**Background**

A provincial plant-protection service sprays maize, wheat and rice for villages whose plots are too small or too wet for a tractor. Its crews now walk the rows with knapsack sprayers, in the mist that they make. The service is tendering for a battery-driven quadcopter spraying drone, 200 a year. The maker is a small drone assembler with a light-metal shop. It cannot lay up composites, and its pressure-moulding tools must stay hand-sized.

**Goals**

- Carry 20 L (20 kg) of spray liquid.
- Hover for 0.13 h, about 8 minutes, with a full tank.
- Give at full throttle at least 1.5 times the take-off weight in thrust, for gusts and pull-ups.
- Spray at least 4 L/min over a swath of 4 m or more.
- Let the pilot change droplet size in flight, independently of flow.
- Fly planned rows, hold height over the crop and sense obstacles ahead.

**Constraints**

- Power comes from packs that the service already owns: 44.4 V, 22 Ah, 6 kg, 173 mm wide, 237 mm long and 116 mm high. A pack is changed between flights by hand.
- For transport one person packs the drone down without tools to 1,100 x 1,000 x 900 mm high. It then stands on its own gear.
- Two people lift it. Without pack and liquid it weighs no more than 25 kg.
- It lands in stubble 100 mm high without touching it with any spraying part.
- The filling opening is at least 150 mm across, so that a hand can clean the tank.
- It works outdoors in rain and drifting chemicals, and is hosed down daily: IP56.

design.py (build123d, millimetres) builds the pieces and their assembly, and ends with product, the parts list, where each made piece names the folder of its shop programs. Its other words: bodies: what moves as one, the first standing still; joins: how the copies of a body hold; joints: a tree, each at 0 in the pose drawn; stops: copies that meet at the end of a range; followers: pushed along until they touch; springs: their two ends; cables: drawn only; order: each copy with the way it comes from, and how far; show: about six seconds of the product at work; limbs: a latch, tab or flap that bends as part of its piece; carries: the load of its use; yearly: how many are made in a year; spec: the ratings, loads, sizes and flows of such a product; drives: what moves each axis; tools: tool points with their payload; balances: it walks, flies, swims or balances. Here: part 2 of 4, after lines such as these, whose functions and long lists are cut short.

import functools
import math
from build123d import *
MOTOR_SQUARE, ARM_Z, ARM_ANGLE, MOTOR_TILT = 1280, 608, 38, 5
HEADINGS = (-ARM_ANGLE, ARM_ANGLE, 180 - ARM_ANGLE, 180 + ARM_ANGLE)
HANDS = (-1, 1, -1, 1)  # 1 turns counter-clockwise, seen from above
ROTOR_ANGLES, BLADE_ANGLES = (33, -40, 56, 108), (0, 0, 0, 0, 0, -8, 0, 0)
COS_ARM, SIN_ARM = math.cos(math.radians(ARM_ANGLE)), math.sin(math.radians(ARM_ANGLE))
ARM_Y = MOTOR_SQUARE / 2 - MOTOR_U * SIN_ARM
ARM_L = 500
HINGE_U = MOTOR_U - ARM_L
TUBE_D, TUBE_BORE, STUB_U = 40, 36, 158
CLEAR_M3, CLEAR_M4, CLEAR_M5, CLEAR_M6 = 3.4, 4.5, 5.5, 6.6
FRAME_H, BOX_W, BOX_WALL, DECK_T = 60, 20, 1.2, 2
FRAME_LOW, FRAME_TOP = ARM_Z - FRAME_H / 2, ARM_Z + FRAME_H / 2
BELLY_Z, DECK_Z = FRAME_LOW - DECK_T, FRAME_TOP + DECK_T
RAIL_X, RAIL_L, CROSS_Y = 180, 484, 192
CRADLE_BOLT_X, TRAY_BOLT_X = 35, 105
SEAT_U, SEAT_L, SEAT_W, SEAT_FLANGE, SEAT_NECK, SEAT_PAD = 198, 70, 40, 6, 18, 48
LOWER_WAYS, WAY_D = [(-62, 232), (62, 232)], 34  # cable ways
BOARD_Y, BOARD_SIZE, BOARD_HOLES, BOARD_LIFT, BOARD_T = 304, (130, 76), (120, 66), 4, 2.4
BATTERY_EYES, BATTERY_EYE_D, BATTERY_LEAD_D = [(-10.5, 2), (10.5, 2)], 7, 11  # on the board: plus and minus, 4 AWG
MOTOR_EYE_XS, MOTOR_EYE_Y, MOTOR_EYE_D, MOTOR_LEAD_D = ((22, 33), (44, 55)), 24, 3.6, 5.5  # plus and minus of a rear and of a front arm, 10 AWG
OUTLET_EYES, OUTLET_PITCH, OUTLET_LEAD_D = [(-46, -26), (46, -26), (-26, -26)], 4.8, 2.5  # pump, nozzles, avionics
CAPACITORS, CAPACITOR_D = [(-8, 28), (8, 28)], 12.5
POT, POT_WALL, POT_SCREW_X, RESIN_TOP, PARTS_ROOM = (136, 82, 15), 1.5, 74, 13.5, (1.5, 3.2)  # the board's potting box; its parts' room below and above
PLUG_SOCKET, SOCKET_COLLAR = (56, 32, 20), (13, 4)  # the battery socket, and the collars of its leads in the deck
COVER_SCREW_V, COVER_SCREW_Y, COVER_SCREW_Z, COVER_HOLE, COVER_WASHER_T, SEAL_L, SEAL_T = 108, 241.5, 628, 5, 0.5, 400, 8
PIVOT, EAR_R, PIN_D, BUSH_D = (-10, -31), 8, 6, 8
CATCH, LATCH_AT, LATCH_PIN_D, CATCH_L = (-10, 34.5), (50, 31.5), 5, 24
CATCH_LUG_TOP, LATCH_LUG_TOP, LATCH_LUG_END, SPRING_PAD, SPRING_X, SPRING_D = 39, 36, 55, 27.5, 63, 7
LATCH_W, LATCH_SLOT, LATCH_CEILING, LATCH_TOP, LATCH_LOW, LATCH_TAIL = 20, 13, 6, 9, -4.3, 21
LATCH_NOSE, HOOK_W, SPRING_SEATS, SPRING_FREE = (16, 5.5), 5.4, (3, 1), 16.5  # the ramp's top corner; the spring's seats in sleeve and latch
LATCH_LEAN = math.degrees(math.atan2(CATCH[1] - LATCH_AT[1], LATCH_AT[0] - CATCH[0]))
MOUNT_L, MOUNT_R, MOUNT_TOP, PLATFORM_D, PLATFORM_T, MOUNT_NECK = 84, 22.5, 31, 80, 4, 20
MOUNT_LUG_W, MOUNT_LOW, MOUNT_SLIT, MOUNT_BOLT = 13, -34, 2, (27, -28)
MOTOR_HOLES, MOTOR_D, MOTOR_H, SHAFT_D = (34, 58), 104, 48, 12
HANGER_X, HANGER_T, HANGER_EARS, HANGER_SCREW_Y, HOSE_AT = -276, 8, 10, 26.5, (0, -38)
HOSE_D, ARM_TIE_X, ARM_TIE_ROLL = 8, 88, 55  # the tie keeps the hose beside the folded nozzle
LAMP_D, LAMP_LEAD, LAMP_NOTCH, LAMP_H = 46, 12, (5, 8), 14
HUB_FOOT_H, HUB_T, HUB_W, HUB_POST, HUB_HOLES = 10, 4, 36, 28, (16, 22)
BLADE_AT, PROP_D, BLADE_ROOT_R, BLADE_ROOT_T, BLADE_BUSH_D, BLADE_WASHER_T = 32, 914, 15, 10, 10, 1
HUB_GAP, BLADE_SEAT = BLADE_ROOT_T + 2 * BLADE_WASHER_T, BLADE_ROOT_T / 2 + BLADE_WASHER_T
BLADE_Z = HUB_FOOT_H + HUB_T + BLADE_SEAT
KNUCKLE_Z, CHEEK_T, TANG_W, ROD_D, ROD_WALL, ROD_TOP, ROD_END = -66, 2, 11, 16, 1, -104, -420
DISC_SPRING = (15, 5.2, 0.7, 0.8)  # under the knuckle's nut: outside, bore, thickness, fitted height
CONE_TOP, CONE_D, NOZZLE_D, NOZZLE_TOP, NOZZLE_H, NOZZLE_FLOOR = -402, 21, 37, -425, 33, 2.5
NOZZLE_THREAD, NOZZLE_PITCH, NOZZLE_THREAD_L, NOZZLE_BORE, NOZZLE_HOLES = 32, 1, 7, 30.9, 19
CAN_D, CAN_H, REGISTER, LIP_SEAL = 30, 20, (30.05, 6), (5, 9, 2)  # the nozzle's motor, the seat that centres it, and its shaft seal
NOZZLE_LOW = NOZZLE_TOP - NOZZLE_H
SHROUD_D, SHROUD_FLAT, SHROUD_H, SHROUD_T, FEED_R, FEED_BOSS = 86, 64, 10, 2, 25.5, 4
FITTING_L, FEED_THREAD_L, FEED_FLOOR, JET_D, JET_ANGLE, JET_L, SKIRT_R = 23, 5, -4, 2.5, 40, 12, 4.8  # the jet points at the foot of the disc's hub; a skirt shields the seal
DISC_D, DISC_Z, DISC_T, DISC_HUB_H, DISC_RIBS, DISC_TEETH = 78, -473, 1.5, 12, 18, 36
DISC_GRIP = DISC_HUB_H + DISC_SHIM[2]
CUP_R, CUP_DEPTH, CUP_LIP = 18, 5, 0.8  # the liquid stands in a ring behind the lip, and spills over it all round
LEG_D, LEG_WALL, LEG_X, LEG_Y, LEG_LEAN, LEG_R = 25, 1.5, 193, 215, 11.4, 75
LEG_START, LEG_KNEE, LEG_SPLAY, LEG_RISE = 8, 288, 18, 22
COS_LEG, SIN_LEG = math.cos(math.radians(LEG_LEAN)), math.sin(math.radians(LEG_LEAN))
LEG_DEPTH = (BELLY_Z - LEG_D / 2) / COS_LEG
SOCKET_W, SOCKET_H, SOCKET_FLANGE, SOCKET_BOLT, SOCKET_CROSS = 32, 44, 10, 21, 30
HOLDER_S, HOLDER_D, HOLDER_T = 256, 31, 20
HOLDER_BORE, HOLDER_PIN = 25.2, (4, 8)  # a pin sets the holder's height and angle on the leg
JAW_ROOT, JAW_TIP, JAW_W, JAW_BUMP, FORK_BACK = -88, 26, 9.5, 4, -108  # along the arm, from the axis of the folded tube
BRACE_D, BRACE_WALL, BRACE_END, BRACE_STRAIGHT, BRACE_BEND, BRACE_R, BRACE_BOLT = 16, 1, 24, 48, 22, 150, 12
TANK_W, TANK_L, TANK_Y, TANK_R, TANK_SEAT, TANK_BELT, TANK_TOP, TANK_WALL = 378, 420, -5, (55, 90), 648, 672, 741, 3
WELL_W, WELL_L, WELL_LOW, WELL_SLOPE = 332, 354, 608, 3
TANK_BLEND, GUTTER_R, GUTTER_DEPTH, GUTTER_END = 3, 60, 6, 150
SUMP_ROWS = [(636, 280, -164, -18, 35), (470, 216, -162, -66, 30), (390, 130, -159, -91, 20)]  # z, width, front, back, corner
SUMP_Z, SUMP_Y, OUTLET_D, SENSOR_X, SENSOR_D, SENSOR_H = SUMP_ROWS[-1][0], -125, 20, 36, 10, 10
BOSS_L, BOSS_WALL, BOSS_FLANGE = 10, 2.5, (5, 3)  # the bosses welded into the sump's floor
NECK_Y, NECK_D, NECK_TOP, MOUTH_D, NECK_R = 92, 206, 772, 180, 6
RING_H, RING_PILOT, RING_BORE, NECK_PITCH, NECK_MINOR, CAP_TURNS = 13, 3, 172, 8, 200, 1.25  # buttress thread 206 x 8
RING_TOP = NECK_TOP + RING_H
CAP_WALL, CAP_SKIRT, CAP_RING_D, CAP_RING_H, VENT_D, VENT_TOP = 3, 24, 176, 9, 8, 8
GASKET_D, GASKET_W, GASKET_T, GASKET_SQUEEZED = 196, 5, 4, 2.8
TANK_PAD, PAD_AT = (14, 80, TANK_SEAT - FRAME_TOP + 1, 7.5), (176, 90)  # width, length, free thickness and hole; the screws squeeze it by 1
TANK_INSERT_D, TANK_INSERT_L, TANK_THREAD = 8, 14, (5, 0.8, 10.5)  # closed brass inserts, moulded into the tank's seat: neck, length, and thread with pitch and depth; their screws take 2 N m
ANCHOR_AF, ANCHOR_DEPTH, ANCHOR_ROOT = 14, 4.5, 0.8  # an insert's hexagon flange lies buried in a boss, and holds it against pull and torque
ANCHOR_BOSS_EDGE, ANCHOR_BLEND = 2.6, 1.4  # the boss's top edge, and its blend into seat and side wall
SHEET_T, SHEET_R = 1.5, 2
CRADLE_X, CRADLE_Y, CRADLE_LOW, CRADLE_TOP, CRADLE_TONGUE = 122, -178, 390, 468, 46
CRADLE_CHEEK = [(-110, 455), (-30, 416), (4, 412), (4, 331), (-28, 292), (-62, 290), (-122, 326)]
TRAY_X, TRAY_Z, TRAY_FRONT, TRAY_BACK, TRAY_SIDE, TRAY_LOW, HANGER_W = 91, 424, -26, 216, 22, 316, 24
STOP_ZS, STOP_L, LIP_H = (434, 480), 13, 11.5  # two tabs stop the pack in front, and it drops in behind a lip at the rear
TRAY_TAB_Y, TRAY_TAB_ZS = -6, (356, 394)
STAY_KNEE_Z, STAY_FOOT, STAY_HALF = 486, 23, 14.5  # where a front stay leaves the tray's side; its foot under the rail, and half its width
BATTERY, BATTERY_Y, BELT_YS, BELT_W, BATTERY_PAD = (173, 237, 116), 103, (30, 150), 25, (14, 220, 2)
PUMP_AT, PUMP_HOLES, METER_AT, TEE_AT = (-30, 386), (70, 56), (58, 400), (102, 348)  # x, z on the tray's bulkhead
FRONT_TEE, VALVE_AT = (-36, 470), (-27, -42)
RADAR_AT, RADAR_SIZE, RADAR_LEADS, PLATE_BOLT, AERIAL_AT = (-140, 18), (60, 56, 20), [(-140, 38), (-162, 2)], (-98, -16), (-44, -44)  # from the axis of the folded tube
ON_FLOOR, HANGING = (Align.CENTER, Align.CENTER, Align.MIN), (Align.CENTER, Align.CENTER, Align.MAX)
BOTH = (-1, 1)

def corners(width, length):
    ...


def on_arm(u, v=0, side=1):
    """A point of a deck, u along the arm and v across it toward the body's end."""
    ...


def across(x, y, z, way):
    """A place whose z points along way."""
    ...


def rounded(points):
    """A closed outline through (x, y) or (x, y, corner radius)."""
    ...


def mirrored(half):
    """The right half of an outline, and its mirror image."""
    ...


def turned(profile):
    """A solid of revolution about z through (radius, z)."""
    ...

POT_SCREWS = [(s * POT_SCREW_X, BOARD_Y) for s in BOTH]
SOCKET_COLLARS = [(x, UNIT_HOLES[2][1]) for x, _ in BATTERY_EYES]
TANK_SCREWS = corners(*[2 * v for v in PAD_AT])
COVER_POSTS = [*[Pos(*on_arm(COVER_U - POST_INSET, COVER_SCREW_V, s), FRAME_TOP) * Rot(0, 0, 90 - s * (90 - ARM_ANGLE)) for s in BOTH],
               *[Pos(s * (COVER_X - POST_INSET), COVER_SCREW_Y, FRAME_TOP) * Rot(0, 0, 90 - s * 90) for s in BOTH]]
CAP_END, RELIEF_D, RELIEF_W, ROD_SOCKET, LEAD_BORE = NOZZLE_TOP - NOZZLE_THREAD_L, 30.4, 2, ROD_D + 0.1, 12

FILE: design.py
def make_nozzle_cap():
    """M32 x 1 below, a socket for the rod above."""
    t = NOZZLE_THREAD / 2
    with BuildPart() as part:
        add(turned([(ROD_SOCKET / 2, CONE_TOP), (CONE_D / 2, CONE_TOP), (CONE_D / 2, CONE_TOP - 4), (NOZZLE_D / 2, NOZZLE_TOP + 4), (NOZZLE_D / 2, NOZZLE_TOP), (RELIEF_D / 2, NOZZLE_TOP), (RELIEF_D / 2, NOZZLE_TOP - RELIEF_W),
                    (t, NOZZLE_TOP - RELIEF_W), (t, CAP_END + 0.7), (t - 0.7, CAP_END), (LEAD_BORE / 2, CAP_END), (LEAD_BORE / 2, ROD_END), (ROD_SOCKET / 2, ROD_END)]))
    return part.part


SLEEVE_GROOVES = [NOZZLE_TOP - 13 - 5 * k for k in range(4)]  # the lower edge of each cooling groove


def make_nozzle_sleeve():
    r, floor, thread_end = NOZZLE_D / 2, NOZZLE_LOW + NOZZLE_FLOOR, CAP_END - 1.5
    grooves = [p for z in SLEEVE_GROOVES for p in ((r, z + 2), (r - 1.2, z + 2), (r - 1.2, z), (r, z))]
    seal, seat, seat_top = LIP_SEAL[1] / 2, REGISTER[0] / 2, floor + REGISTER[1]
    with BuildPart() as part:
        add(turned([(NOZZLE_THREAD / 2, NOZZLE_TOP), (r, NOZZLE_TOP), *grooves, (r, NOZZLE_LOW), (seal + 0.3, NOZZLE_LOW), (seal, NOZZLE_LOW + 0.3), (seal, floor), (seat, floor), (seat, seat_top),
                    (NOZZLE_BORE / 2, seat_top + 1), (NOZZLE_BORE / 2, thread_end), (NOZZLE_THREAD / 2, thread_end)]))
        with Locations(*[(0, s * NOZZLE_HOLES / 2, floor) for s in BOTH]):
            Hole(CLEAR_M3 / 2, NOZZLE_FLOOR)
    return part.part


def shaft_flat(play=0):
    """The nozzle motor's M4 shaft end with its flat."""
    with BuildSketch(mode=Mode.PRIVATE) as sketch:
        Circle(2 + play)
        with Locations((1.5 + play, 0)):
            Rectangle(4, 8, align=(Align.MIN, Align.CENTER), mode=Mode.SUBTRACT)
    return sketch.sketch


def make_nozzle_motor():
    with BuildPart() as part:
        add(turned([(2.6, 0), (CAN_D / 2 - 0.5, 0), (CAN_D / 2, 0.5), (CAN_D / 2, CAN_H - 1), (CAN_D / 2 - 1, CAN_H), (0, CAN_H), (0, 18), (13.5, 18), (13.5, 6), (2.6, 6)]))
        with Locations(*[across(0, s * NOZZLE_HOLES / 2, 0, (0, 0, -1)) for s in BOTH]):
            Hole(1.5, 5)
    return part.part


def make_nozzle_shaft():
    shoulder, r = DISC_Z - CUP_DEPTH + DISC_GRIP - NOZZLE_LOW - NOZZLE_FLOOR, LIP_SEAL[0] / 2
    with BuildPart() as part:
        add(turned([(0, 17.8), (13, 17.8), (13, 6.2), (r, 6.2), (r, shoulder + 0.3), (r - 0.3, shoulder), (0, shoulder)]))
        extrude(Plane.XY.offset(shoulder) * shaft_flat(), -DISC_GRIP - 6.5)
    return part.part


def make_nozzle_seal():
    shaft, outside, width = LIP_SEAL[0] / 2, LIP_SEAL[1] / 2, LIP_SEAL[2]
    with BuildPart() as part:
        add(turned([(outside, 0), (outside, width), (shaft + 0.6, width), (shaft, 0.5), (shaft, 0.3), (shaft + 0.4, 0.3), (shaft + 1, 1.3), (outside - 0.6, 1.3), (outside - 0.6, 0)]))
    return part.part


JET = Pos(FEED_R, 0, -SHROUD_T) * Rot(0, -90 - JET_ANGLE, 0) * Pos(0, 0, JET_L)  # the mouth of the feed passage


def nozzle_shroud_blank():
    """As moulded; its top lies on z = 0. The middle backs the shaft seal, and the rib takes the feed passage."""
    r, flat, t = SHROUD_D / 2, SHROUD_FLAT / 2, SHROUD_T
    low, high = ((JET * Pos(s * JET_D, 0, 0)).position for s in (-1, 1))
    with BuildPart(mode=Mode.PRIVATE) as rib:
        with BuildSketch(Plane.XY.offset(-t)):
            SlotCenterPoint((FEED_R - 6, 0), (FEED_R, 0), 2 * JET_D + 0.3)
        extrude(amount=-SHROUD_H, taper=1)
        extrude(Plane.XZ * rounded([(high.X - 0.1, 0), (high.X, high.Z), (low.X, low.Z), (FEED_R, FEED_FLOOR - 1.5), (FEED_R, 0)]), JET_D + 1, both=True, mode=Mode.INTERSECT)
    with BuildPart(mode=Mode.PRIVATE) as part:
        add(turned([(3.2, 0), (flat, 0, 6), (r, 2 - SHROUD_H), (r + 0.05, -SHROUD_H), (r - t - 0.6, -SHROUD_H), (flat - 0.7, -t, 4),
                    (SKIRT_R + 1.5, -t), (SKIRT_R + 1.35, -SHROUD_H), (SKIRT_R + 0.15, -SHROUD_H), (SKIRT_R, -t), (3.2, -t)]))
        add(rib.part)
        with Locations((FEED_R, 0, -t)):
            Cone(3.8, 4, 1.5 - t - FEED_FLOOR, align=HANGING)
        with Locations((FEED_R, 0, 0)):
            Cone(4.7, 4.5, FEED_BOSS, align=ON_FLOOR)
        with Locations((FEED_R, 0, FEED_BOSS)):
            Hole(2, FEED_BOSS - FEED_FLOOR)
        with Locations(*[(0, s * NOZZLE_HOLES / 2, 0) for s in BOTH]):
            Hole(CLEAR_M3 / 2)
    return part.part


def make_nozzle_shroud():
    with BuildPart() as part:
        add(nozzle_shroud_blank())
        with Locations(JET * Pos(0, 0, 1)):
            Hole(JET_D / 2, JET_L + 1)
    return part.part


def make_spray_disc():
    """The cup in its middle spreads the liquid, and radial ribs lead it on to a toothed rim."""
    r, t = DISC_D / 2, DISC_T
    with BuildPart() as part:
        with BuildSketch():
            Polygon(*[((r - 1.5 * (k % 2)) * math.cos(a := k * math.pi / DISC_TEETH), (r - 1.5 * (k % 2)) * math.sin(a)) for k in range(2 * DISC_TEETH)], align=None)
            Circle(CUP_R + 1, mode=Mode.SUBTRACT)
        extrude(amount=t)
        with BuildSketch(Plane.XY.offset(t)):
            with PolarLocations(r - 10, DISC_RIBS):
                Rectangle(15, 1.1)
        extrude(amount=1.5)
        add(turned([(0, -CUP_DEPTH), (CUP_R + t - 0.2, -CUP_DEPTH, 2), (CUP_R + t, 0), (CUP_R + t, t), (CUP_R - CUP_LIP, t), (CUP_R - CUP_LIP, t - 0.5), (CUP_R, -0.4), (CUP_R - 0.1, t - CUP_DEPTH, 0.6), (0, t - CUP_DEPTH)]))
        with Locations((0, 0, -CUP_DEPTH)):
            Cone(4.3, 4, DISC_HUB_H, align=ON_FLOOR)
        extrude(Plane.XY.offset(DISC_HUB_H - CUP_DEPTH) * shaft_flat(0.15), -DISC_HUB_H, taper=0.55, mode=Mode.SUBTRACT)
    return part.part


# ---------------------------------------------------------------- landing gear


def leg_path():
    """Half of a loop in its plane, from its top end to the middle of the raised part: corners (along the body, down)."""
    splay, rise = math.radians(LEG_SPLAY), math.radians(LEG_RISE)
    centre_s = LEG_DEPTH - LEG_R
    centre_y = LEG_Y + (centre_s - LEG_KNEE) * math.tan(splay) - LEG_R / math.cos(splay)
    middle = centre_s + LEG_R / math.cos(rise) - centre_y * math.tan(rise)
    y = (LEG_Y + (middle - LEG_KNEE) * math.tan(splay)) / (1 - math.tan(splay) * math.tan(rise))
    return [(LEG_Y, LEG_START), (LEG_Y, LEG_KNEE), (y, middle + y * math.tan(rise)), (0, middle)]


LOOP_PATH = mirrored(leg_path())


def bent_tube(path, radius, d, wall):
    with BuildPart(mode=Mode.PRIVATE) as part:
        with BuildLine() as line:
            FilletPolyline(*path, radius=radius)
        with BuildSketch(Plane((*path[0], 0), z_dir=Vector(path[1]) - Vector(path[0]))):
            Circle(d / 2)
            Circle(d / 2 - wall, mode=Mode.SUBTRACT)
        sweep(path=line.line)
    return part.part


def make_landing_loop():
    with BuildPart() as part:
        add(bent_tube(LOOP_PATH, LEG_R, LEG_D, LEG_WALL))
        with Locations(*[across(s * LEG_Y, SOCKET_CROSS, 0, (1, 0, 0)) for s in BOTH]):
            Cylinder(CLEAR_M5 / 2, LEG_D, mode=Mode.SUBTRACT)
        with Locations(*[(s * LEG_Y, HOLDER_S) for s in BOTH]):
            Cylinder(HOLDER_PIN[0] / 2, LEG_D, align=HANGING, mode=Mode.SUBTRACT)
    return part.part


SOCKET_SCREWS = [Rot(0, LEG_LEAN, 0) * Pos(RAIL_X - LEG_X, s * SOCKET_BOLT, 0) for s in BOTH]


def socket_flange():
    return rounded([(-21, -SOCKET_BOLT - 7, 6), (-21, SOCKET_BOLT + 7, 6), (-5, SOCKET_BOLT + 7, 6), (SOCKET_W / 2, SOCKET_W / 2, 8), (SOCKET_W / 2, -SOCKET_W / 2, 8), (-5, -SOCKET_BOLT - 7, 6)])


def make_leg_socket():
    """The leg's axis is -z, and the top face leans to lie under the deck; +x is outward."""
    with BuildPart() as part:
        extrude(Plane.XY.offset(-SOCKET_FLANGE) * socket_flange(), SOCKET_FLANGE + 6)
        with BuildSketch():
            RectangleRounded(SOCKET_W - 2, SOCKET_W - 2, 10)
        extrude(amount=-SOCKET_H)
        split(bisect_by=Plane(Rot(0, LEG_LEAN, 0)), keep=Keep.BOTTOM)
        with Locations(across(0, 0, -SOCKET_H, (0, 0, -1))):
            Hole(LEG_D / 2 + 0.1, SOCKET_H - LEG_START)
        chamfer([e for e in part.edges().filter_by(GeomType.CIRCLE).group_by(Axis.Z)[0] if e.is_closed], 0.5)
        with Locations(across(0, 0, -SOCKET_CROSS, (0, 1, 0))):
            Cylinder(CLEAR_M5 / 2, SOCKET_W, mode=Mode.SUBTRACT)
        with Locations(*SOCKET_SCREWS):
            Hole(2.5, 20)
    return part.part


HOLDER_X, HOLDER_Z = LEG_X + HOLDER_S * SIN_LEG, BELLY_Z - HOLDER_S * COS_LEG
FOLDED = on_arm(HINGE_U + PIVOT[0] - PIVOT[1])  # the axis of a folded arm
COLLAR = Rot(0, 0, -ARM_ANGLE)  # a holder's x runs along its arm; in this frame x points outward, as the leg leans
FORK = Pos((COLLAR * Pos(FOLDED[0] - HOLDER_X, FOLDED[1] - LEG_Y)).position)
HOLDER_SCREW_Y, HOLDER_EARS = HOLDER_D / 2 + 5, 11
BRACE_HOLE_X, BRACE_DROP = -BRACE_END - BRACE_BOLT, -2
HOLDER_WRAP = -6  # the cradle stops short of the folded rod's way
HOLDER_WALL, HOLDER_TOP, HOLDER_RIBS = 2.8, 3, (-68, -46, -26)
HOLDER_PIN_AT = Rot(0, -LEG_LEAN, 0) * across(HOLDER_D / 2 + 0.5, 0, 0, (1, 0, 0))
JAW_OUT = TUBE_D / 2 + JAW_W


def on_fork(u, v, *radius, hand=1):
    """A point of a holder, from the axis of the folded tube: u along the arm, v away from the leg."""
    return (FORK.position.X + u, hand * (FORK.position.Y + v), *radius)


def holder_outline():
    """A fork: the stiff cradle, the slot that the folded rod and its hoses pass, and the spring jaw that snaps over the tube."""
    r, bump = TUBE_D / 2, TUBE_D / 2 - JAW_BUMP
    fork = [(10, -38, 12), (20, -r - 4, 4), (11, -r, 5), (0, -r), (0, HOLDER_WRAP), (JAW_ROOT, HOLDER_WRAP, 3), (JAW_ROOT, r, 3), (0, r), (0, bump),
            (JAW_TIP - 12, bump, 2), (JAW_TIP, r + 1.5, 1.5), (JAW_TIP, JAW_OUT, 2), (FORK_BACK, JAW_OUT, 8)]
    with BuildSketch(mode=Mode.PRIVATE) as sketch:
        add(rounded([*[(s * 13 * COS_ARM, -s * 13 * SIN_ARM) for s in BOTH], *[on_fork(*p) for p in fork]]))
        with Locations(FORK):
            Circle(r, mode=Mode.SUBTRACT)
    return sketch.sketch


def holder_core(way):
    """Two half pins core the leg's leaning seat, one from above (1) and one from below (-1); it is reamed afterwards."""
    r, reach = LEG_D / 2, HOLDER_T
    pin = Rot(0, -LEG_LEAN, 0) * turned([(0, -reach), (r - 1.1, -reach), (r + 0.1, reach), (0, reach)])
    with BuildPart(mode=Mode.PRIVATE) as part:
        add(pin.split(Plane.YZ.rotated((0, 3, 0)), Keep.BOTTOM))
    return Rot(0, 90 - 90 * way, 0) * part.part


def holder_collar():
    """The slit collar with its ears, and the tab for the brace."""
    top, shift = Plane.XY.offset(HOLDER_T / 2), HOLDER_T / 2 * SIN_LEG / COS_LEG
    with BuildPart(mode=Mode.PRIVATE) as part:
        with BuildSketch(top):
            Ellipse(HOLDER_D / 2 + 1.4, HOLDER_D / 2)
        with BuildSketch(Plane((shift / 2, 0, -HOLDER_T / 2))):
            Ellipse(HOLDER_D / 2, HOLDER_D / 2 - 0.4)
        loft()
        with BuildSketch(top):
            Rectangle(HOLDER_EARS, HOLDER_SCREW_Y + 5.5, align=(Align.CENTER, Align.MAX))
        extrude(amount=-HOLDER_T, taper=0.6)
        with BuildSketch(top):
            SlotCenterPoint((BRACE_HOLE_X / 2, 0), (BRACE_HOLE_X, 0), 11)
        extrude(amount=BRACE_DROP - HOLDER_T / 2, taper=0.6)
        with BuildSketch(Plane.XY.offset(BRACE_DROP)):
            SlotCenterPoint((-23.5, 0), (-28, 0), 5)
        extrude(amount=HOLDER_T / 2 - BRACE_DROP - HOLDER_TOP, taper=0.6, mode=Mode.SUBTRACT)
        with Locations((BRACE_HOLE_X, 0, HOLDER_T / 2)):
            Hole(CLEAR_M4 / 2)
    return part.part


def arm_holder_blank(hand):
    """As moulded: a flat top, with walls, ribs and collar that hang from it."""
    under = Plane.XY.offset(-HOLDER_T / 2)
    with BuildSketch(mode=Mode.PRIVATE) as hollow:
        add(holder_outline())
        offset(amount=-HOLDER_WALL)
        Ellipse(HOLDER_D / 2 + 1.4, HOLDER_D / 2, rotation=-ARM_ANGLE, mode=Mode.SUBTRACT)
    with BuildPart(mode=Mode.PRIVATE) as core:
        extrude(under * hollow.sketch, HOLDER_T - HOLDER_TOP, dir=(0, 0, 1), taper=0.6)
        with BuildSketch(Plane.XY.offset(HOLDER_T / 2 - HOLDER_TOP)):
            with Locations(*[on_fork(u, HOLDER_WRAP - 1) for u in HOLDER_RIBS]):
                Rectangle(2.2, 100, align=(Align.CENTER, Align.MAX))
            with Locations(on_fork(JAW_ROOT - 1, 0)):
                Rectangle(JAW_ROOT - FORK_BACK, 2.2, align=(Align.MAX, Align.CENTER))
        extrude(amount=HOLDER_TOP + 2 - HOLDER_T, taper=0.6, mode=Mode.SUBTRACT)
    with BuildPart(mode=Mode.PRIVATE) as part:
        extrude(Pos(0, 0, HOLDER_T / 2) * holder_outline(), HOLDER_T, dir=(0, 0, -1), taper=0.6)
        add(core.part, mode=Mode.SUBTRACT)
        add(COLLAR * holder_collar())
        with BuildSketch(under):
            Rectangle(3.4, HOLDER_D, rotation=-ARM_ANGLE, align=(Align.CENTER, Align.MAX))
        extrude(amount=HOLDER_T, taper=0.6, mode=Mode.SUBTRACT)
        add([COLLAR * holder_core(way) for way in BOTH], mode=Mode.SUBTRACT)
        with Locations(on_fork(*PLATE_BOLT)):
            Cylinder(CLEAR_M4 / 2, HOLDER_T, mode=Mode.SUBTRACT)
        if hand < 0:
            mirror(about=Plane.XZ, mode=Mode.REPLACE)
    return part.part


def holder_holes(hand):
    """The leg's seat, the clamp bolt's hole and the pin's."""
    return [Rot(0, 0, -hand * ARM_ANGLE) * at for at in (Rot(0, -LEG_LEAN, 0), across(0, -hand * HOLDER_SCREW_Y, 0, (1, 0, 0)), HOLDER_PIN_AT)]


def make_arm_holder(hand):
    """Clamped and pinned on a leg, it ends in a fork for the folded arm; hand 1 reaches toward +y."""
    seat, bolt, pin = holder_holes(hand)
    with BuildPart() as part:
        add(arm_holder_blank(hand))
        for at, d, length in ((seat, HOLDER_BORE, 2 * HOLDER_T), (bolt, CLEAR_M4, HOLDER_EARS), (pin, HOLDER_PIN[0], 2 * HOLDER_PIN[1])):
            with Locations(at):
                Cylinder(d / 2, length, mode=Mode.SUBTRACT)
    return part.part


BRACE_X = HOLDER_X - BRACE_END
BRACE_PATH = mirrored([(BRACE_X, 0), (BRACE_X - BRACE_STRAIGHT - 20, 0), (0, -(BRACE_X - BRACE_STRAIGHT - 20) * math.tan(math.radians(BRACE_BEND)))])


def make_leg_brace():
    with BuildPart() as part:
        add(bent_tube(BRACE_PATH, BRACE_R, BRACE_D, BRACE_WALL))
        with Locations(*[(s * (BRACE_X - BRACE_BOLT), 0) for s in BOTH]):
            Hole(CLEAR_M4 / 2)
    return part.part


PLUG_D = BRACE_D - 2 * BRACE_WALL - 0.4


def make_brace_plug():
    """Bonded in the brace's end, it carries the bolt's squeeze."""
    with BuildPart() as part:
        Cylinder(PLUG_D / 2, 2 * BRACE_BOLT)
        with Locations(across(0, 0, 0, (1, 0, 0))):
            Hole(CLEAR_M4 / 2)
    return part.part


def make_radar_plate():
    """Bolted on the front left holder; the radar's leads slip in by open slots."""
    (u, v), at = RADAR_AT, functools.partial(on_fork, hand=-1)
    with BuildPart() as part:
        with BuildSketch():
            add(rounded([at(*p) for p in ((u - 32, v - 30, 8), (u - 32, v + 30, 8), (u + 32, v + 30, 8), (JAW_ROOT - 3, 4, 8), (JAW_ROOT - 3, -26, 8), (-116, -78, 5), (-134, -74, 5), (u, v - 30, 8))]))
            with Locations((BRACE_HOLE_X * COS_ARM, BRACE_HOLE_X * SIN_ARM), at(*PLATE_BOLT)):
                Circle(CLEAR_M4 / 2, mode=Mode.SUBTRACT)
            with Locations(*[at(u + x, v) for x, _ in PAIR_44]):
                Circle(CLEAR_M3 / 2, mode=Mode.SUBTRACT)
            for (a, b), (du, dv) in zip(RADAR_LEADS, ((0, 12), (-12, 0))):
                SlotCenterPoint(at(a + du, b + dv), at(a, b), 7, mode=Mode.SUBTRACT)
        extrude(amount=DECK_T)
    return part.part


# ---------------------------------------------------------------- tank

TANK_INSERTS = [Pos(x, y, TANK_SEAT) * Rot(0, 0, 0 if x > 0 else 180) for x, y in TANK_SCREWS]


def tank_insert_body():
    """An insert without its thread; its mouth lies on z = 0, flush with the tank's seat."""
    with BuildPart(mode=Mode.PRIVATE) as part:
        Cylinder(TANK_INSERT_D / 2, ANCHOR_DEPTH, align=ON_FLOOR)
        with BuildSketch(Plane.XY.offset(ANCHOR_DEPTH)):
            RegularPolygon(ANCHOR_AF / 2, 6, major_radius=False, rotation=30)
        extrude(amount=TANK_INSERT_L - ANCHOR_DEPTH)
        fillet(part.edges().filter_by(GeomType.CIRCLE).sort_by(Axis.Z)[-1], ANCHOR_ROOT)
    return part.part


def make_tank_insert():
    d, _, depth = TANK_THREAD
    with BuildPart() as part:
        add(tank_insert_body())
        with Locations(across(0, 0, 0, (0, 0, -1))):
            Hole(d / 2, depth)
    return part.part


def anchor_boss(wall):
    """The melt covers an insert by one wall, and fuses it to the tank's side wall, which lies toward +x."""
    r, reach = ANCHOR_AF / 2 + wall, TANK_W / 2 - PAD_AT[0]
    half = lambda x: (2 * r - abs(x)) * math.tan(math.radians(30))
    with BuildPart(mode=Mode.PRIVATE) as part:
        with BuildSketch():
            add(rounded(mirrored([(half(r), -r, wall), (half(0), 0, wall), (half(reach), reach)])), rotation=-90)
        extrude(amount=TANK_INSERT_L + wall)
        chamfer(part.faces().sort_by(Axis.Z)[-1].edges(), ANCHOR_BOSS_EDGE)
    return part.part


def tank_body(inset):
    """The closed tank as a solid, inset from its outside; the mould parts at its belt."""
    plan = lambda z, w, front, back, *radii: Pos(0, 0, z) * rounded(mirrored([(w / 2 - inset, front + inset, radii[0] - inset), (w / 2 - inset, back - inset, radii[-1] - inset)]))
    shoulder = lambda z, less: plan(z, TANK_W - 2 * less, TANK_Y - TANK_L / 2 + less, TANK_Y + TANK_L / 2 - less, *[r - less for r in TANK_R])
    with BuildPart(mode=Mode.PRIVATE) as well:
        loft([plan(z, WELL_W - 2 * less, less - WELL_L / 2, WELL_L / 2 - less, 40 - less) for z, less in ((WELL_LOW - 15, 2), (TANK_SEAT + 8, 0))], ruled=True)
        split(bisect_by=Plane((0, 0, WELL_LOW + inset), z_dir=(0, -math.tan(math.radians(WELL_SLOPE)), 1)), keep=Keep.TOP)
        fillet(well.faces().sort_by(Axis.Z)[0].edges(), 12 - inset)
    with BuildPart(mode=Mode.PRIVATE) as sump:
        loft([plan(*row) for row in SUMP_ROWS], ruled=True)
        if inset:
            split(bisect_by=Plane.XY.offset(SUMP_Z + inset), keep=Keep.TOP)
        fillet(sump.faces().sort_by(Axis.Z)[0].edges(), 10 - inset)
    with BuildPart(mode=Mode.PRIVATE) as ridge:
        loft([plan(z - inset / 2, w, front, NECK_Y, r) for z, w, front, r in ((TANK_TOP - 16, 210, -186, 50), (TANK_TOP + 12, 150, -160, 30))], ruled=True)
        if inset:
            split(bisect_by=Plane.XY.offset(TANK_TOP + 12 - inset), keep=Keep.BOTTOM)
        fillet(ridge.faces().sort_by(Axis.Z)[-1].edges(), 20 - inset)
    r, g = NECK_D / 2 - inset, GUTTER_R - inset
    neck = Pos(0, NECK_Y, 0) * turned([(0, TANK_BELT), (r + 3, TANK_BELT), (r, NECK_TOP - 12), (r, NECK_TOP - inset, NECK_R - inset), (0, NECK_TOP - inset)])
    gutter = Pos(0, 0, WELL_LOW) * Rot(WELL_SLOPE - 90, 0, 0) * Pos(0, GUTTER_DEPTH - GUTTER_R, 0) * turned([(0, -80), (g, -80), (g, GUTTER_END - inset, g - 1), (0, GUTTER_END - inset)])
    with BuildPart(mode=Mode.PRIVATE) as part:
        loft([shoulder(TANK_SEAT + inset, 1), shoulder(TANK_BELT, 0), shoulder(TANK_TOP - inset, 7)], ruled=True)
        fillet(part.faces().sort_by(Axis.Z)[-1].edges(), 30 - inset)
        fillet(part.faces().sort_by(Axis.Z)[0].edges(), 8 - inset)
        for shape in (ridge.part, neck, well.part, sump.part, gutter):
            before = part.part
            add(shape)
            if shape is not gutter:
                fillet(new_edges(before, shape, combined=part.part), TANK_BLEND + inset)
        if inset:
            before, bosses = part.part, [at * anchor_boss(inset) for at in TANK_INSERTS]
            add(bosses, mode=Mode.SUBTRACT)
            fillet(new_edges(before, *bosses, combined=part.part), ANCHOR_BLEND)
    return part.part


SUMP_PORTS = ((0, OUTLET_D), (SENSOR_X, SENSOR_D))


def make_tank():
    with BuildPart() as part:
        add(tank_body(0))
        add(tank_body(TANK_WALL), mode=Mode.SUBTRACT)
        with Locations(*TANK_INSERTS):
            add(tank_insert_body(), mode=Mode.SUBTRACT)
        with Locations((0, NECK_Y, NECK_TOP)):
            Hole(MOUTH_D / 2, 2 * TANK_WALL)
        for x, d in SUMP_PORTS:
            with Locations(across(x, SUMP_Y, SUMP_Z, (0, 0, -1))):
                Hole(d / 2 + BOSS_WALL, 2 * TANK_WALL)
    return part.part


CAP_THREAD = (-GASKET_SQUEEZED - RING_PILOT, -GASKET_SQUEEZED - RING_H)


def make_neck_ring():
    """The lid's own ring; its spigot centres it in the tank's mouth, where it is spin-welded."""
    spigot = MOUTH_D / 2 - 0.2
    with BuildPart() as part:
        add(turned([(RING_BORE / 2, -TANK_WALL), (spigot - 1, -TANK_WALL), (spigot, 1 - TANK_WALL), (spigot, 0), (NECK_D / 2, 0), (NECK_D / 2, RING_H - RING_PILOT), (NECK_MINOR / 2 - 0.5, RING_H),
                    (MOUTH_D / 2 + 2, RING_H), (MOUTH_D / 2 + 2, 4), (RING_BORE / 2, 3)]))
    return part.part


def make_weld_boss(d):
    """Hangs from z = 0, with its pilot in the tank's floor."""
    r, (wide, thick) = d / 2 + BOSS_WALL, BOSS_FLANGE
    with BuildPart() as part:
        add(turned([(d / 2, TANK_WALL), (r - 0.6, TANK_WALL), (r - 0.1, TANK_WALL - 0.5), (r - 0.1, 0), (r + wide, 0), (r + wide, -thick), (r + 1.5, -thick), (r + 1.5, -BOSS_L), (d / 2, -BOSS_L)]))
    return part.part


def make_tank_cap():
    """The underside of its top lies on z = 0; the gasket is stretched over a low rib."""
    r, ring, rib = NECK_D / 2, CAP_RING_D / 2, GASKET_D / 2 - GASKET_W + 0.5
    with BuildPart() as part:
        add(turned([(VENT_D / 2, 0), (rib - 2, 0), (rib - 1.8, -2), (rib - 0.2, -2), (rib, 0), (r, 0), (r, CAP_THREAD[1]), (r + 0.8, CAP_THREAD[1]), (r + 1, -CAP_SKIRT), (r + CAP_WALL + 0.5, -CAP_SKIRT),
                    (r + CAP_WALL, 3, 2), (ring + 1.6, 3), (ring + 1.2, 3 + CAP_RING_H), (ring - 1.2, 3 + CAP_RING_H), (ring - 1.6, 3), (VENT_D / 2 + 3.6, 3), (VENT_D / 2 + 3.4, VENT_TOP), (VENT_D / 2, VENT_TOP)]))
        with PolarLocations(0, 4, 20):
            for x0, x1, high, thick in ((12, ring, CAP_RING_H - 3, 2.4), (ring - 12, r - 3, CAP_RING_H + 7, 4)):
                with Locations(((x0 + x1) / 2, 0, 2.5)):
                    Wedge(x1 - x0, high, thick, 2, 0.25, x1 - x0 - 2, thick - 0.25, rotation=(90, 0, 0), align=(Align.CENTER, Align.MIN, Align.CENTER))
    return part.part


def make_flat_ring(outside, bore, thick):
    with BuildPart() as part:
        Cylinder(outside / 2, thick, align=ON_FLOOR)
        Hole(bore / 2)
    return part.part


# ---------------------------------------------------------------- cradle and battery tray


def bend_piece(plane, width, angle=90):
    """One bend: the plane's origin is the middle of its curve, which runs from +x toward +y."""
    with BuildPart(mode=Mode.PRIVATE) as part:
        with BuildSketch(plane):
            Circle(SHEET_R + SHEET_T)
            Circle(SHEET_R, mode=Mode.SUBTRACT)
            Polygon((0, 0), (10, 0), (10 * math.cos(math.radians(angle)), 10 * math.sin(math.radians(angle))), align=None, mode=Mode.INTERSECT)
        extrude(amount=width / 2, both=True)
    return part.part


BEND = SHEET_R + SHEET_T
WALL_TOP, CRADLE_FOOT = BELLY_Z - BEND, CROSS_Y + 10

def cradle_faces():
    """Front wall (x, z), a cheek (y, z) and top flange (x, y) of the cradle, between their bends."""
    x = CRADLE_X - BEND
    with BuildSketch(mode=Mode.PRIVATE) as wall:
        add(rounded(mirrored([(x, CRADLE_LOW), (x, CRADLE_TOP), (CRADLE_TONGUE + 12, CRADLE_TOP + 6, 10), (CRADLE_TONGUE, WALL_TOP - 30), (CRADLE_TONGUE, WALL_TOP)])))
        with Locations(FRONT_TEE):
            Circle(CLEAR_M3 / 2, mode=Mode.SUBTRACT)
    with BuildSketch(mode=Mode.PRIVATE) as cheek:
        add(rounded([(CRADLE_Y + BEND, CRADLE_LOW), (CRADLE_Y + BEND, CRADLE_TOP), *[(*p, 12) for p in CRADLE_CHEEK], (CRADLE_Y + 16, CRADLE_LOW)]))
        with Locations(*[(TRAY_TAB_Y, z) for z in TRAY_TAB_ZS]):
            Circle(CLEAR_M4 / 2 + 0.25, mode=Mode.SUBTRACT)
    with BuildSketch(mode=Mode.PRIVATE) as flange:
        add(rounded(mirrored([(CRADLE_TONGUE, CRADLE_Y - SHEET_R), (CRADLE_TONGUE, -CRADLE_FOOT, 4)])))
        with Locations(*[(s * CRADLE_BOLT_X, -CROSS_Y) for s in BOTH]):
            Circle(CLEAR_M4 / 2 + 0.25, mode=Mode.SUBTRACT)
    return wall.sketch, cheek.sketch, flange.sketch


def make_cradle():
    wall, cheek, flange = cradle_faces()
    with BuildPart() as part:
        extrude(Plane.XZ.offset(-CRADLE_Y) * wall, SHEET_T, dir=(0, 1, 0))
        extrude(Plane.XY.offset(BELLY_Z) * flange, SHEET_T, dir=(0, 0, -1))
        add(bend_piece(Plane((0, CRADLE_Y - SHEET_R, WALL_TOP), x_dir=(0, 1, 0), z_dir=(1, 0, 0)), 2 * CRADLE_TONGUE))
        for s in BOTH:
            extrude(Plane.YZ.offset(s * CRADLE_X) * cheek, SHEET_T, dir=(-s, 0, 0))
            add(bend_piece(Plane((s * (CRADLE_X - BEND), CRADLE_Y + BEND, (CRADLE_LOW + CRADLE_TOP) / 2), x_dir=(s, 0, 0), z_dir=(0, 0, -s)), CRADLE_TOP - CRADLE_LOW))
    return part.part


TRAY_TOP, TAB_X, TAB_ZS = TRAY_Z + SHEET_T, CRADLE_X - SHEET_T, (TRAY_LOW, TRAY_TAB_ZS[1] + 12)
BATTERY_Z, BATTERY_PAD_XS = TRAY_TOP + BATTERY_PAD[2], (-77, 0, 77)
PUMP_SCREWS = [(PUMP_AT[0] + x, PUMP_AT[1] + z) for x, z in corners(*PUMP_HOLES)]
METER_SCREWS = [(METER_AT[0], METER_AT[1] + s * 12) for s in BOTH]
STAY_END, LIP_Y = RAIL_X + BOX_W / 2, TRAY_BACK + 4
STAY_KNEE, STAY_HEEL = (TRAY_X + SHEET_R, STAY_KNEE_Z), (STAY_END - STAY_FOOT, FRAME_LOW - BEND)  # the middles of a stay's two bends
STAY_L, STAY_LEAN = math.dist(STAY_KNEE, STAY_HEEL), math.degrees(math.atan2(STAY_HEEL[0] - STAY_KNEE[0], STAY_HEEL[1] - STAY_KNEE[1]))


def tray_faces():
    """Floor (x, y), a side with its hanger (y, z), the feet of hanger and stay (x, y), bulkhead (x, z), a tab (y, z), and a front stop and the rear lip (x, z), between their bends."""
    x, front, near, far = TRAY_X - BEND, TRAY_FRONT + BEND, CROSS_Y - HANGER_W / 2, CROSS_Y + HANGER_W / 2
    with BuildSketch(mode=Mode.PRIVATE) as floor:
        add(rounded(mirrored([(x - 3, front), (x - 3, -STAY_HALF), (x, -STAY_HALF), (x, TRAY_BACK), (x - 3, TRAY_BACK), (x - 3, LIP_Y)])))
        with Locations((0, 90)):
            with GridLocations(80, 1, 2, 1):
                RectangleRounded(56, 170, 12, mode=Mode.SUBTRACT)
    with BuildSketch(mode=Mode.PRIVATE) as side:
        add(rounded([(-STAY_HALF, TRAY_Z + BEND), (-STAY_HALF, STAY_KNEE_Z), (STAY_HALF, STAY_KNEE_Z), (STAY_HALF, TRAY_Z + TRAY_SIDE, 2), (near - 14, TRAY_Z + TRAY_SIDE, 10), (near, TRAY_Z + 60), (near, WALL_TOP), (far, WALL_TOP), (far, TRAY_Z + 60), (TRAY_BACK, TRAY_Z + TRAY_SIDE), (TRAY_BACK, TRAY_Z + BEND)]))
    with BuildSketch(mode=Mode.PRIVATE) as foot:
        add(rounded([(TRAY_X + SHEET_R, near), (TRAY_BOLT_X + 10, near, 4), (TRAY_BOLT_X + 10, far, 4), (TRAY_X + SHEET_R, far)]))
        with Locations((TRAY_BOLT_X, CROSS_Y)):
            Circle(CLEAR_M4 / 2 + 0.25, mode=Mode.SUBTRACT)
    with BuildSketch(mode=Mode.PRIVATE) as stay_foot:
        add(rounded([(STAY_HEEL[0], -STAY_HALF), (STAY_END, -STAY_HALF, 4), (STAY_END, STAY_HALF, 4), (STAY_HEEL[0], STAY_HALF)]))
        with Locations((RAIL_X, 0)):
            Circle(CLEAR_M4 / 2 + 0.25, mode=Mode.SUBTRACT)
    with BuildSketch(mode=Mode.PRIVATE) as bulkhead:
        add(rounded(mirrored([(x - 3, TRAY_Z - SHEET_R), (x - 3, TRAY_Z - 14), (TAB_X - BEND - 8, TAB_ZS[1]), (TAB_X - BEND, TAB_ZS[1]), (TAB_X - BEND, TRAY_LOW)])))
        with Locations(*PUMP_SCREWS, *METER_SCREWS, TEE_AT):
            Circle(CLEAR_M3 / 2, mode=Mode.SUBTRACT)
    with BuildSketch(mode=Mode.PRIVATE) as tab:
        add(rounded([(front, TAB_ZS[0]), (-8, TAB_ZS[0], 8), (28, 360, 12), (42, TAB_ZS[1], 8), (front, TAB_ZS[1])]))
        with Locations(*[(TRAY_TAB_Y, z) for z in TRAY_TAB_ZS]):
            Circle(CLEAR_M4 / 2 + 0.25, mode=Mode.SUBTRACT)
    stop = rounded([(x, STOP_ZS[0]), (x, STOP_ZS[1]), (x - STOP_L, STOP_ZS[1], 3), (x - STOP_L, STOP_ZS[0], 3)])
    lip = rounded(mirrored([(x - 3, TRAY_Z + BEND), (x - 3, TRAY_Z + LIP_H, 4)]))
    return floor.sketch, side.sketch, foot.sketch, stay_foot.sketch, bulkhead.sketch, tab.sketch, stop, lip


def make_battery_tray():
    floor, side, foot, stay_foot, bulkhead, tab, stop, lip = tray_faces()
    front = TRAY_FRONT + BEND
    with BuildPart() as part:
        extrude(Plane.YZ.offset(TRAY_X) * side, SHEET_T, dir=(-1, 0, 0))
        extrude(Plane.XY.offset(BELLY_Z) * foot, SHEET_T, dir=(0, 0, -1))
        extrude(Plane.YZ.offset(TAB_X) * tab, SHEET_T, dir=(-1, 0, 0))
        add(bend_piece(Plane((TRAY_X - BEND, (TRAY_BACK - STAY_HALF) / 2, TRAY_Z + BEND), x_dir=(1, 0, 0), z_dir=(0, 1, 0)), TRAY_BACK + STAY_HALF))
        add(bend_piece(Plane((TRAY_X + SHEET_R, CROSS_Y, WALL_TOP), x_dir=(-1, 0, 0), z_dir=(0, 1, 0)), HANGER_W))
        add(bend_piece(Plane((TAB_X - BEND, front, sum(TAB_ZS) / 2), x_dir=(1, 0, 0), z_dir=(0, 0, -1)), TAB_ZS[1] - TAB_ZS[0]))
        knee = Plane((STAY_KNEE[0], 0, STAY_KNEE[1]), x_dir=(-1, 0, 0), z_dir=(0, 1, 0))
        leaning = knee.rotated((0, STAY_LEAN, 0))
        add(bend_piece(knee, 2 * STAY_HALF, STAY_LEAN))
        with BuildSketch(leaning):
            with Locations((SHEET_R, 0)):
                Rectangle(SHEET_T, STAY_L, align=(Align.MIN, Align.MIN))
        extrude(amount=STAY_HALF, both=True)
        add(bend_piece(Plane((STAY_HEEL[0], 0, STAY_HEEL[1]), x_dir=leaning.x_dir, z_dir=(0, 1, 0)), 2 * STAY_HALF, 90 - STAY_LEAN))
        extrude(Plane.XY.offset(FRAME_LOW) * stay_foot, SHEET_T, dir=(0, 0, -1))
        extrude(Plane.XZ.offset(STAY_HALF + BEND) * stop, SHEET_T, dir=(0, 1, 0))
        add(bend_piece(Plane((TRAY_X - BEND, -STAY_HALF, sum(STOP_ZS) / 2), x_dir=(1, 0, 0), z_dir=(0, 0, -1)), STOP_ZS[1] - STOP_ZS[0]))
        mirror(about=Plane.YZ)
        extrude(Plane.XZ.offset(-LIP_Y - BEND) * lip, SHEET_T, dir=(0, -1, 0))
        add(bend_piece(Plane((0, LIP_Y, TRAY_Z + BEND), x_dir=(0, 1, 0), z_dir=(-1, 0, 0)), 2 * (TRAY_X - BEND - 3)))
        extrude(Plane.XY.offset(TRAY_Z) * floor, SHEET_T, dir=(0, 0, 1))
        extrude(Plane.XZ.offset(-TRAY_FRONT) * bulkhead, SHEET_T, dir=(0, 1, 0))
        add(bend_piece(Plane((0, front, TRAY_Z - SHEET_R), x_dir=(0, -1, 0), z_dir=(-1, 0, 0)), 2 * (TRAY_X - BEND - 3)))
    return part.part


# ---------------------------------------------------------------- bought units, drawn to their outside sizes


def make_unit(length, width, height, holes=(), thread=3, depth=6, radius=4):
    """A cased unit that stands on z = 0, with screw holes in its foot."""
    with BuildPart() as part:
        with BuildSketch():
            RectangleRounded(length, width, radius)
        extrude(amount=height)
        chamfer(part.faces().sort_by(Axis.Z)[-1].edges(), 1)
        if holes:
            with Locations(*[across(x, y, 0, (0, 0, -1)) for x, y in holes]):
                Hole(thread / 2, depth)
    return part.part


PAIR_60, PAIR_44 = ([(-p / 2, 0), (p / 2, 0)] for p in (60, 44))


def make_grommet():
    r = WAY_D / 2
    with BuildPart() as part:
        add(turned([(r - 1.5, -1.5), (r + 2.5, -1.5), (r + 2.5, 0), (r, 0), (r, DECK_T), (r + 2.5, DECK_T), (r + 2.5, DECK_T + 1.5), (r - 1.5, DECK_T + 1.5)]))
    return part.part


def make_camera():
    """Hangs under the nose and looks along +y, with a lamp at each side."""
    with BuildPart() as part:
        with Locations((0, 0, -3)):
            Box(84, 16, 6)
        with Locations((0, 21.5, -22)):
            Box(92, 31, 14, align=HANGING)
        fillet(part.edges().filter_by(Axis.Y).group_by(Axis.Z)[0], 5)
        with Locations((0, 5, -3)):
            Box(30, 6, 20, align=HANGING)
        with Locations(across(0, 37, -29, (0, 1, 0))):
            Cylinder(5, 4, align=ON_FLOOR)
        with Locations(*PAIR_60):
            Hole(CLEAR_M3 / 2, 6)
    return part.part


def make_round(profile, bore=0):
    with BuildPart() as part:
        add(turned([(0, profile[0][1]), *profile, (0, profile[-1][1])]))
        if bore:
            Hole(bore / 2)
    return part.part


def make_line_plug(d, length, lead):
    """A mated pair of sealed plugs with their coupling ring."""
    half = [(lead / 2 + 0.8, 0), (0.4 * d, 0.16 * length), (0.4 * d, 0.36 * length), (d / 2, 0.36 * length)]
    return make_round([*half, *[(r, length - z) for r, z in half[::-1]]], lead)


def make_hose_tie(d, head_at):
    """Round a tube of that size and the hose beside it, toward +x; its head stands at that angle."""
    apart = (d + HOSE_D) / 2
    with BuildPart() as part:
        with BuildSketch():
            for grow, mode in ((1, Mode.ADD), (0, Mode.SUBTRACT)):
                tube, hose = d / 2 + grow, HOSE_D / 2 + grow
                x = (tube - hose) / apart
                y = math.sqrt(1 - x * x)
                Circle(tube, mode=mode)
                add(rounded([(tube * x, -tube * y), (apart + hose * x, -hose * y), (apart + hose * x, hose * y), (tube * x, tube * y)]), mode=mode)
                with Locations((apart, 0)):
                    Circle(hose, mode=mode)
        extrude(amount=1.8, both=True)
        with PolarLocations(d / 2 + HOSE_D * (head_at == 0) + 2.7, 1, head_at):
            Box(4.5, 6, 6)
    return part.part


def make_disc_spring():
    outside, bore, thick, high = DISC_SPRING
    with BuildPart() as part:
        add(turned([(outside / 2, 0), (outside / 2, thick), (bore / 2, high), (bore / 2, high - thick)]))
    return part.part


def make_battery_socket():
    """Its mouth looks toward the tail; its leads leave its foot through two collars."""
    with BuildPart() as part:
        add(make_unit(*PLUG_SOCKET, PAIR_44))
        with Locations(*[(x, 0) for x, _ in SOCKET_COLLARS]):
            Cylinder(SOCKET_COLLAR[0] / 2, SOCKET_COLLAR[1], align=HANGING)
    return part.part


def make_status_lamp():
    """Hangs under the tail, with the arming switch's button in its middle, no lower than the heads of its bolts."""
    with BuildPart() as part:
        add(make_unit(72, 22, LAMP_H, PAIR_60, CLEAR_M3, LAMP_H))
        with Locations((0, 0, LAMP_H)):
            Cylinder(6, 3, align=ON_FLOOR)
    return part.part


MOTOR_EYES = [(s * x, MOTOR_EYE_Y) for s in BOTH for xs in MOTOR_EYE_XS for x in xs]


def make_potting_box():
    """Open on top, with two flanges, and four pins on which the board lies."""
    with BuildPart() as part:
        with BuildSketch():
            RectangleRounded(*POT[:2], 5)
        extrude(amount=POT[2])
        offset(amount=-POT_WALL, openings=part.faces().sort_by(Axis.Z)[-1])
        with BuildSketch():
            RectangleRounded(2 * POT_SCREW_X + 12, 30, 4)
            with Locations(*[(x, 0) for x, _ in POT_SCREWS]):
                Circle(CLEAR_M3 / 2, mode=Mode.SUBTRACT)
        extrude(amount=POT_WALL)
        with Locations(*corners(*BOARD_HOLES)):
            Cylinder(3, BOARD_LIFT, align=ON_FLOOR)
            Cylinder(1.5, BOARD_LIFT + BOARD_T + 1, align=ON_FLOOR)
    return part.part


def make_potting():
    """The resin fills the box round the board and the soldered ends of its leads; the room of the board's parts is left as one hollow"""
    eyes = [(BATTERY_EYES, BATTERY_LEAD_D), (MOTOR_EYES, MOTOR_LEAD_D), (CAPACITORS, CAPACITOR_D + 0.5),
            ([(x + s * OUTLET_PITCH / 2, y) for x, y in OUTLET_EYES for s in BOTH], OUTLET_LEAD_D)]
    with BuildPart() as part:
        with BuildSketch(Plane.XY.offset(POT_WALL)):
            RectangleRounded(*[size - 2 * POT_WALL for size in POT[:2]], 5 - POT_WALL)
        extrude(amount=RESIN_TOP - POT_WALL)
        with BuildSketch(Plane.XY.offset(BOARD_LIFT - PARTS_ROOM[0])):
            RectangleRounded(*BOARD_SIZE, 4)
        extrude(amount=sum(PARTS_ROOM) + BOARD_T, mode=Mode.SUBTRACT)
        with Locations(*corners(*BOARD_HOLES)):
            Cylinder(3, BOARD_LIFT, align=ON_FLOOR, mode=Mode.SUBTRACT)
        for points, d in eyes:
            with Locations(*[(x, y, RESIN_TOP) for x, y in points]):
                Hole(d / 2 + 0.1, RESIN_TOP - BOARD_LIFT)
    return part.part


def make_antenna():
    with BuildPart() as part:
        add(turned([(1.5, 0), (6, 0), (6, 38), (9, 40), (8.5, 88, 4), (0, 88), (0, 8), (1.5, 8)]))
    return part.part


def make_battery():
    with BuildPart() as part:
        Box(*BATTERY, align=ON_FLOOR)
        fillet(part.edges().filter_by(Axis.Y), 6)
    return part.part


def make_battery_belt():
    """Webbing round the pack and the tray."""
    with BuildPart() as part:
        with BuildSketch(Plane.XZ):
            for grow, mode in ((1.2, Mode.ADD), (0, Mode.SUBTRACT)):
                top = BATTERY_Z + BATTERY[2] + grow
                add(rounded(mirrored([(TRAY_X + grow, TRAY_Z - grow, BEND + grow), (TRAY_X + grow, TRAY_Z + TRAY_SIDE + 2), (BATTERY[0] / 2 + 0.3 + grow, top, 6 + grow)])), mode=mode)
        extrude(amount=BELT_W / 2, both=True)
    return part.part


def make_pump():
    """Foot on z = 0; the motor lies toward -x, the valve head with its two ports toward +x."""
    with BuildPart() as part:
        with BuildSketch():
            RectangleRounded(PUMP_HOLES[0] + 10, PUMP_HOLES[1] + 10, 5)
        extrude(amount=6)
        with Locations((14, 0, 4)):
            Box(56, 44, 44, align=ON_FLOOR)
        with Locations(across(-14, 0, 27, (-1, 0, 0))):
            Cylinder(6, 24, align=ON_FLOOR)
        with Locations(across(30, 0, 27, (0, 1, 0))):
            Cylinder(7, 64)
        with Locations(*[across(x, y, 0, (0, 0, -1)) for x, y in corners(*PUMP_HOLES)]):
            Hole(1.5, 6)
    return part.part


def make_pump_rotor():
    with BuildPart() as part:
        add(turned([(6.05, 0), (19, 0), (19, 26), (17, 28), (0, 28), (0, 23.05), (6.05, 23.05)]))
    return part.part


def make_flow_meter():
    with BuildPart() as part:
        Cylinder(17, 24, align=ON_FLOOR)
        with Locations(across(0, 0, 14, (0, 1, 0))):
            Cylinder(7, 54)
        with Locations(*[across(0, s * 12, 0, (0, 0, -1)) for s in BOTH]):
            Hole(1.5, 6)
    return part.part


def make_tee():
    """Push-in tee with a tapped foot; the run lies along x, the branch toward -y."""
    with BuildPart() as part:
        with Locations(across(0, 0, 9, (1, 0, 0))):
            Cylinder(7.5, 42)
        with Locations(across(0, 0, 9, (0, -1, 0))):
            Cylinder(7, 20, align=ON_FLOOR)
        Cylinder(4.5, 6, align=ON_FLOOR)
        with Locations(across(0, 0, 0, (0, 0, -1))):
            Hole(1.5, 6)
    return part.part


def make_valve():
    with BuildPart() as part:
        with Locations(across(-4, 0, 11, (1, 0, 0))):
            Cylinder(6.5, 44)
        Cylinder(5, 8, align=ON_FLOOR)
        with Locations((0, 0, 11)):
            Cylinder(9, 14, align=ON_FLOOR)
        with Locations(across(0, 0, 0, (0, 0, -1))):
            Hole(1.5, 6)
    return part.part


def make_outlet_filter():
    """Screwed in from below: screen, thread, sealing collar, and a swivel elbow toward +y."""
    r, thread_l = OUTLET_D / 2, BOSS_L + TANK_WALL
    with BuildPart() as part:
        add(turned([(0, -20), (8, -20), (8, -6), (r, -6), (r, thread_l), (r - 1.5, thread_l + 1), (r - 2, thread_l + 36), (0, thread_l + 36)]))
        with BuildSketch():
            RegularPolygon(16, 6)
        extrude(amount=-6)
        with Locations(across(0, 0, -14, (0, 1, 0))):
            Cylinder(7.5, 24, align=ON_FLOOR)
    return part.part


# ---------------------------------------------------------------- standard parts

HEADS = {"ISO4762": {3: (5.5, 3, 2.5), 4: (7, 4, 3), 5: (8.5, 5, 4), 6: (10, 6, 5)}, "ISO7380": {3: (5.7, 1.65, 2), 4: (7.6, 2.2, 2.5), 6: (10.5, 3.3, 4)}}
NUTS = {3: (5.5, 2.4, 4), 4: (7, 3.2, 5), 5: (8, 4.7, 6.2), 6: (10, 5.2, 7)}
WASHERS = {3: (7, 3.2, COVER_WASHER_T)}


@functools.cache
def make_standard(name):
    kind, size = name.split()
    d, length = [*map(float, size.lstrip("M").split("x")), 0][:2]
    with BuildPart() as part:
        if kind in HEADS:
            head, high, key = HEADS[kind][d]
            crown = [(head / 2, 0.9 * high), (0.45 * head, high)] if kind == "ISO4762" else [(head / 2, 0.15 * high), (0.42 * head, 0.55 * high), (0.24 * head, high)]
            add(turned([(0, -length), (0.38 * d, -length), (d / 2, 0.12 * d - length), (d / 2, 0), (head / 2, 0), *crown, (0, high)]))
            with BuildSketch(Plane.XY.offset(high)):
                RegularPolygon(key / 2, 6, major_radius=False)
            extrude(amount=-0.55 * high, mode=Mode.SUBTRACT)
        elif kind == "ISO10511":
            flats, body, high = NUTS[d]
            with BuildSketch():
                RegularPolygon(flats / 2, 6, major_radius=False)
            extrude(amount=body)
            Cylinder(0.46 * flats, high, align=ON_FLOOR)
            Hole(d / 2)
        elif kind == "ISO7089":
            add(make_flat_ring(*WASHERS[d]))
        elif kind == "RIVET":
            head = [(d / 2, 0), (0.875 * d, 0), (0.75 * d, 0.33 * d), (0.42 * d, 0.53 * d), (0, 0.6 * d)]
            add(turned([*[(r, -length - z) for r, z in head[::-1]], *head]))
        elif kind == "DIN6799":
            add(make_flat_ring(*{3.2: (7, 3.2, 0.6), 4: (9, 4, 0.7)}[d]))
            Box(10, 0.8 * d, 2, align=(Align.MIN, Align.CENTER, Align.CENTER), mode=Mode.SUBTRACT)
    return part.part


# ---------------------------------------------------------------- places

UP, FLIP = (0, 0, 1), Rot(180, 0, 0)
ENDS = [Rot(0, 0, 180), Location()]  # nose, tail
NOSE, TAIL = ENDS
ARMS = [Pos(0, math.copysign(ARM_Y, math.sin(math.radians(h))), ARM_Z) * Rot(0, 0, h) * Pos(HINGE_U, 0, 0) for h in HEADINGS]
PODS = [arm * Pos(ARM_L, 0, 0) * Rot(hand * MOTOR_TILT, 0, 0) for arm, hand in zip(ARMS, HANDS)]
HUBS = [pod * Pos(0, 0, MOUNT_TOP + MOTOR_H) * Rot(0, 0, angle - h) for pod, angle, h in zip(PODS, ROTOR_ANGLES, HEADINGS)]
BLADES = [HUBS[k // 2] * Rot(0, 0, 180 * k) * Pos(BLADE_AT, 0, BLADE_Z) * Rot(0, 0, angle) for k, angle in enumerate(BLADE_ANGLES)]
SIDES = [Rot(0, 0, turn) * Pos(LEG_X, 0, BELLY_Z) * Rot(0, -LEG_LEAN, 0) for turn in (0, 180)]
SOCKETS = [side * Pos(0, s * LEG_Y, 0) for side in SIDES for s in BOTH]
HOLDERS = {hand: [Rot(0, 0, turn) * Pos(HOLDER_X, hand * LEG_Y, HOLDER_Z) for turn in (0, 180)] for hand in BOTH}
FORKS = {hand: [at * Rot(0, 0, hand * ARM_ANGLE) for at in HOLDERS[hand]] for hand in BOTH}
RADAR_DECK = FORKS[-1][0] * Pos(0, 0, HOLDER_T / 2)
RADAR = RADAR_DECK * Pos(on_fork(*RADAR_AT, hand=-1))
POSTS = [end * post for end in ENDS for post in COVER_POSTS]
SEATS = [arm * Pos(SEAT_U - HINGE_U, 0, 0) for arm in ARMS]
BULKHEAD_FRONT = lambda x, z: Pos(x, TRAY_FRONT, z) * Rot(90, 0, 0)
BULKHEAD_BACK = lambda x, z: Pos(x, TRAY_FRONT + SHEET_T, z) * Rot(-90, 0, 0)
PUMP = BULKHEAD_FRONT(*PUMP_AT)
CAP = Pos(0, NECK_Y, RING_TOP + GASKET_SQUEEZED)
BOARD_BOX = Pos(0, BOARD_Y, FRAME_LOW)
SPRING_Z = SPRING_PAD - SPRING_SEATS[0]
SPRING_L = LATCH_AT[1] + (LATCH_CEILING + SPRING_SEATS[1]) / math.cos(math.radians(LATCH_LEAN)) - (SPRING_X + SPRING_D / 2 - LATCH_AT[0]) * math.tan(math.radians(LATCH_LEAN)) - SPRING_Z
AVIONICS = {"Flight controller": ((0, 282), (72, 49, 22)), "CAN hub": ((-76, 296), (50, 44, 14)), "Power module": ((76, 296), (54, 36, 14)), "Data link": ((0, 330), (62, 36, 18))}


def each(frames, *local):
    return [frame * place for frame in frames for place in local or [Location()]]


def side_on(x, y, z):
    """On a face that looks along y, to the side that it lies on."""
    return across(x, y, z, (0, math.copysign(1, y), 0))


CHEEK_Y = MOUNT_LUG_W / 2 + CHEEK_T
HUB_TOP = HUB_FOOT_H + 2 * HUB_T + HUB_GAP
TAB_BOLTS = [(s, TRAY_TAB_Y, z) for s in BOTH for z in TRAY_TAB_ZS]
BRACE_AT = Pos(0, -LEG_Y, HOLDER_Z + BRACE_DROP - BRACE_D / 2)
BRACE_BOLTS = [BRACE_AT * Pos(s * (BRACE_X - BRACE_BOLT), 0, 0) for s in BOTH]
HOLDER_BOLTS = [at * Pos(0, -hand * HOLDER_SCREW_Y, 0) for hand in BOTH for at in HOLDERS[hand]]
RADAR_PLUGS, RADAR_PLUG_LS = [across(62, -260, 427, (-0.7, 0, 1)), across(155, -250, 369, (0.12, 0, 1))], (72, 44)
AERIAL_PLUG, AERIAL_PLUG_L, AERIAL = across(162, -262, 484, (0.2, 0, -1)), 26, (36, 12, 3)
MOTOR_PLUG_Y, MOTOR_PLUG_Z, MOTOR_PLUG_L = 302, 616, 38
NOZZLE_PLUG, NOZZLE_PLUG_L, HOSE_TIE_ZS, HOSE_X = across(66, 0, -98, (-1, 0, -0.7)), 28, (-212, -305), (ROD_D + HOSE_D) / 2
ARM_TIE = Pos(ARM_TIE_X, 0, 0) * Rot(ARM_TIE_ROLL, 0, 0) * Rot(0, 90, 0)
HANGERS = each(PODS, Pos(HANGER_X, 0, 0) * Location(Plane.YZ))

PLACES = {
    "Lower deck": each(ENDS, Pos(0, 0, BELLY_Z)),
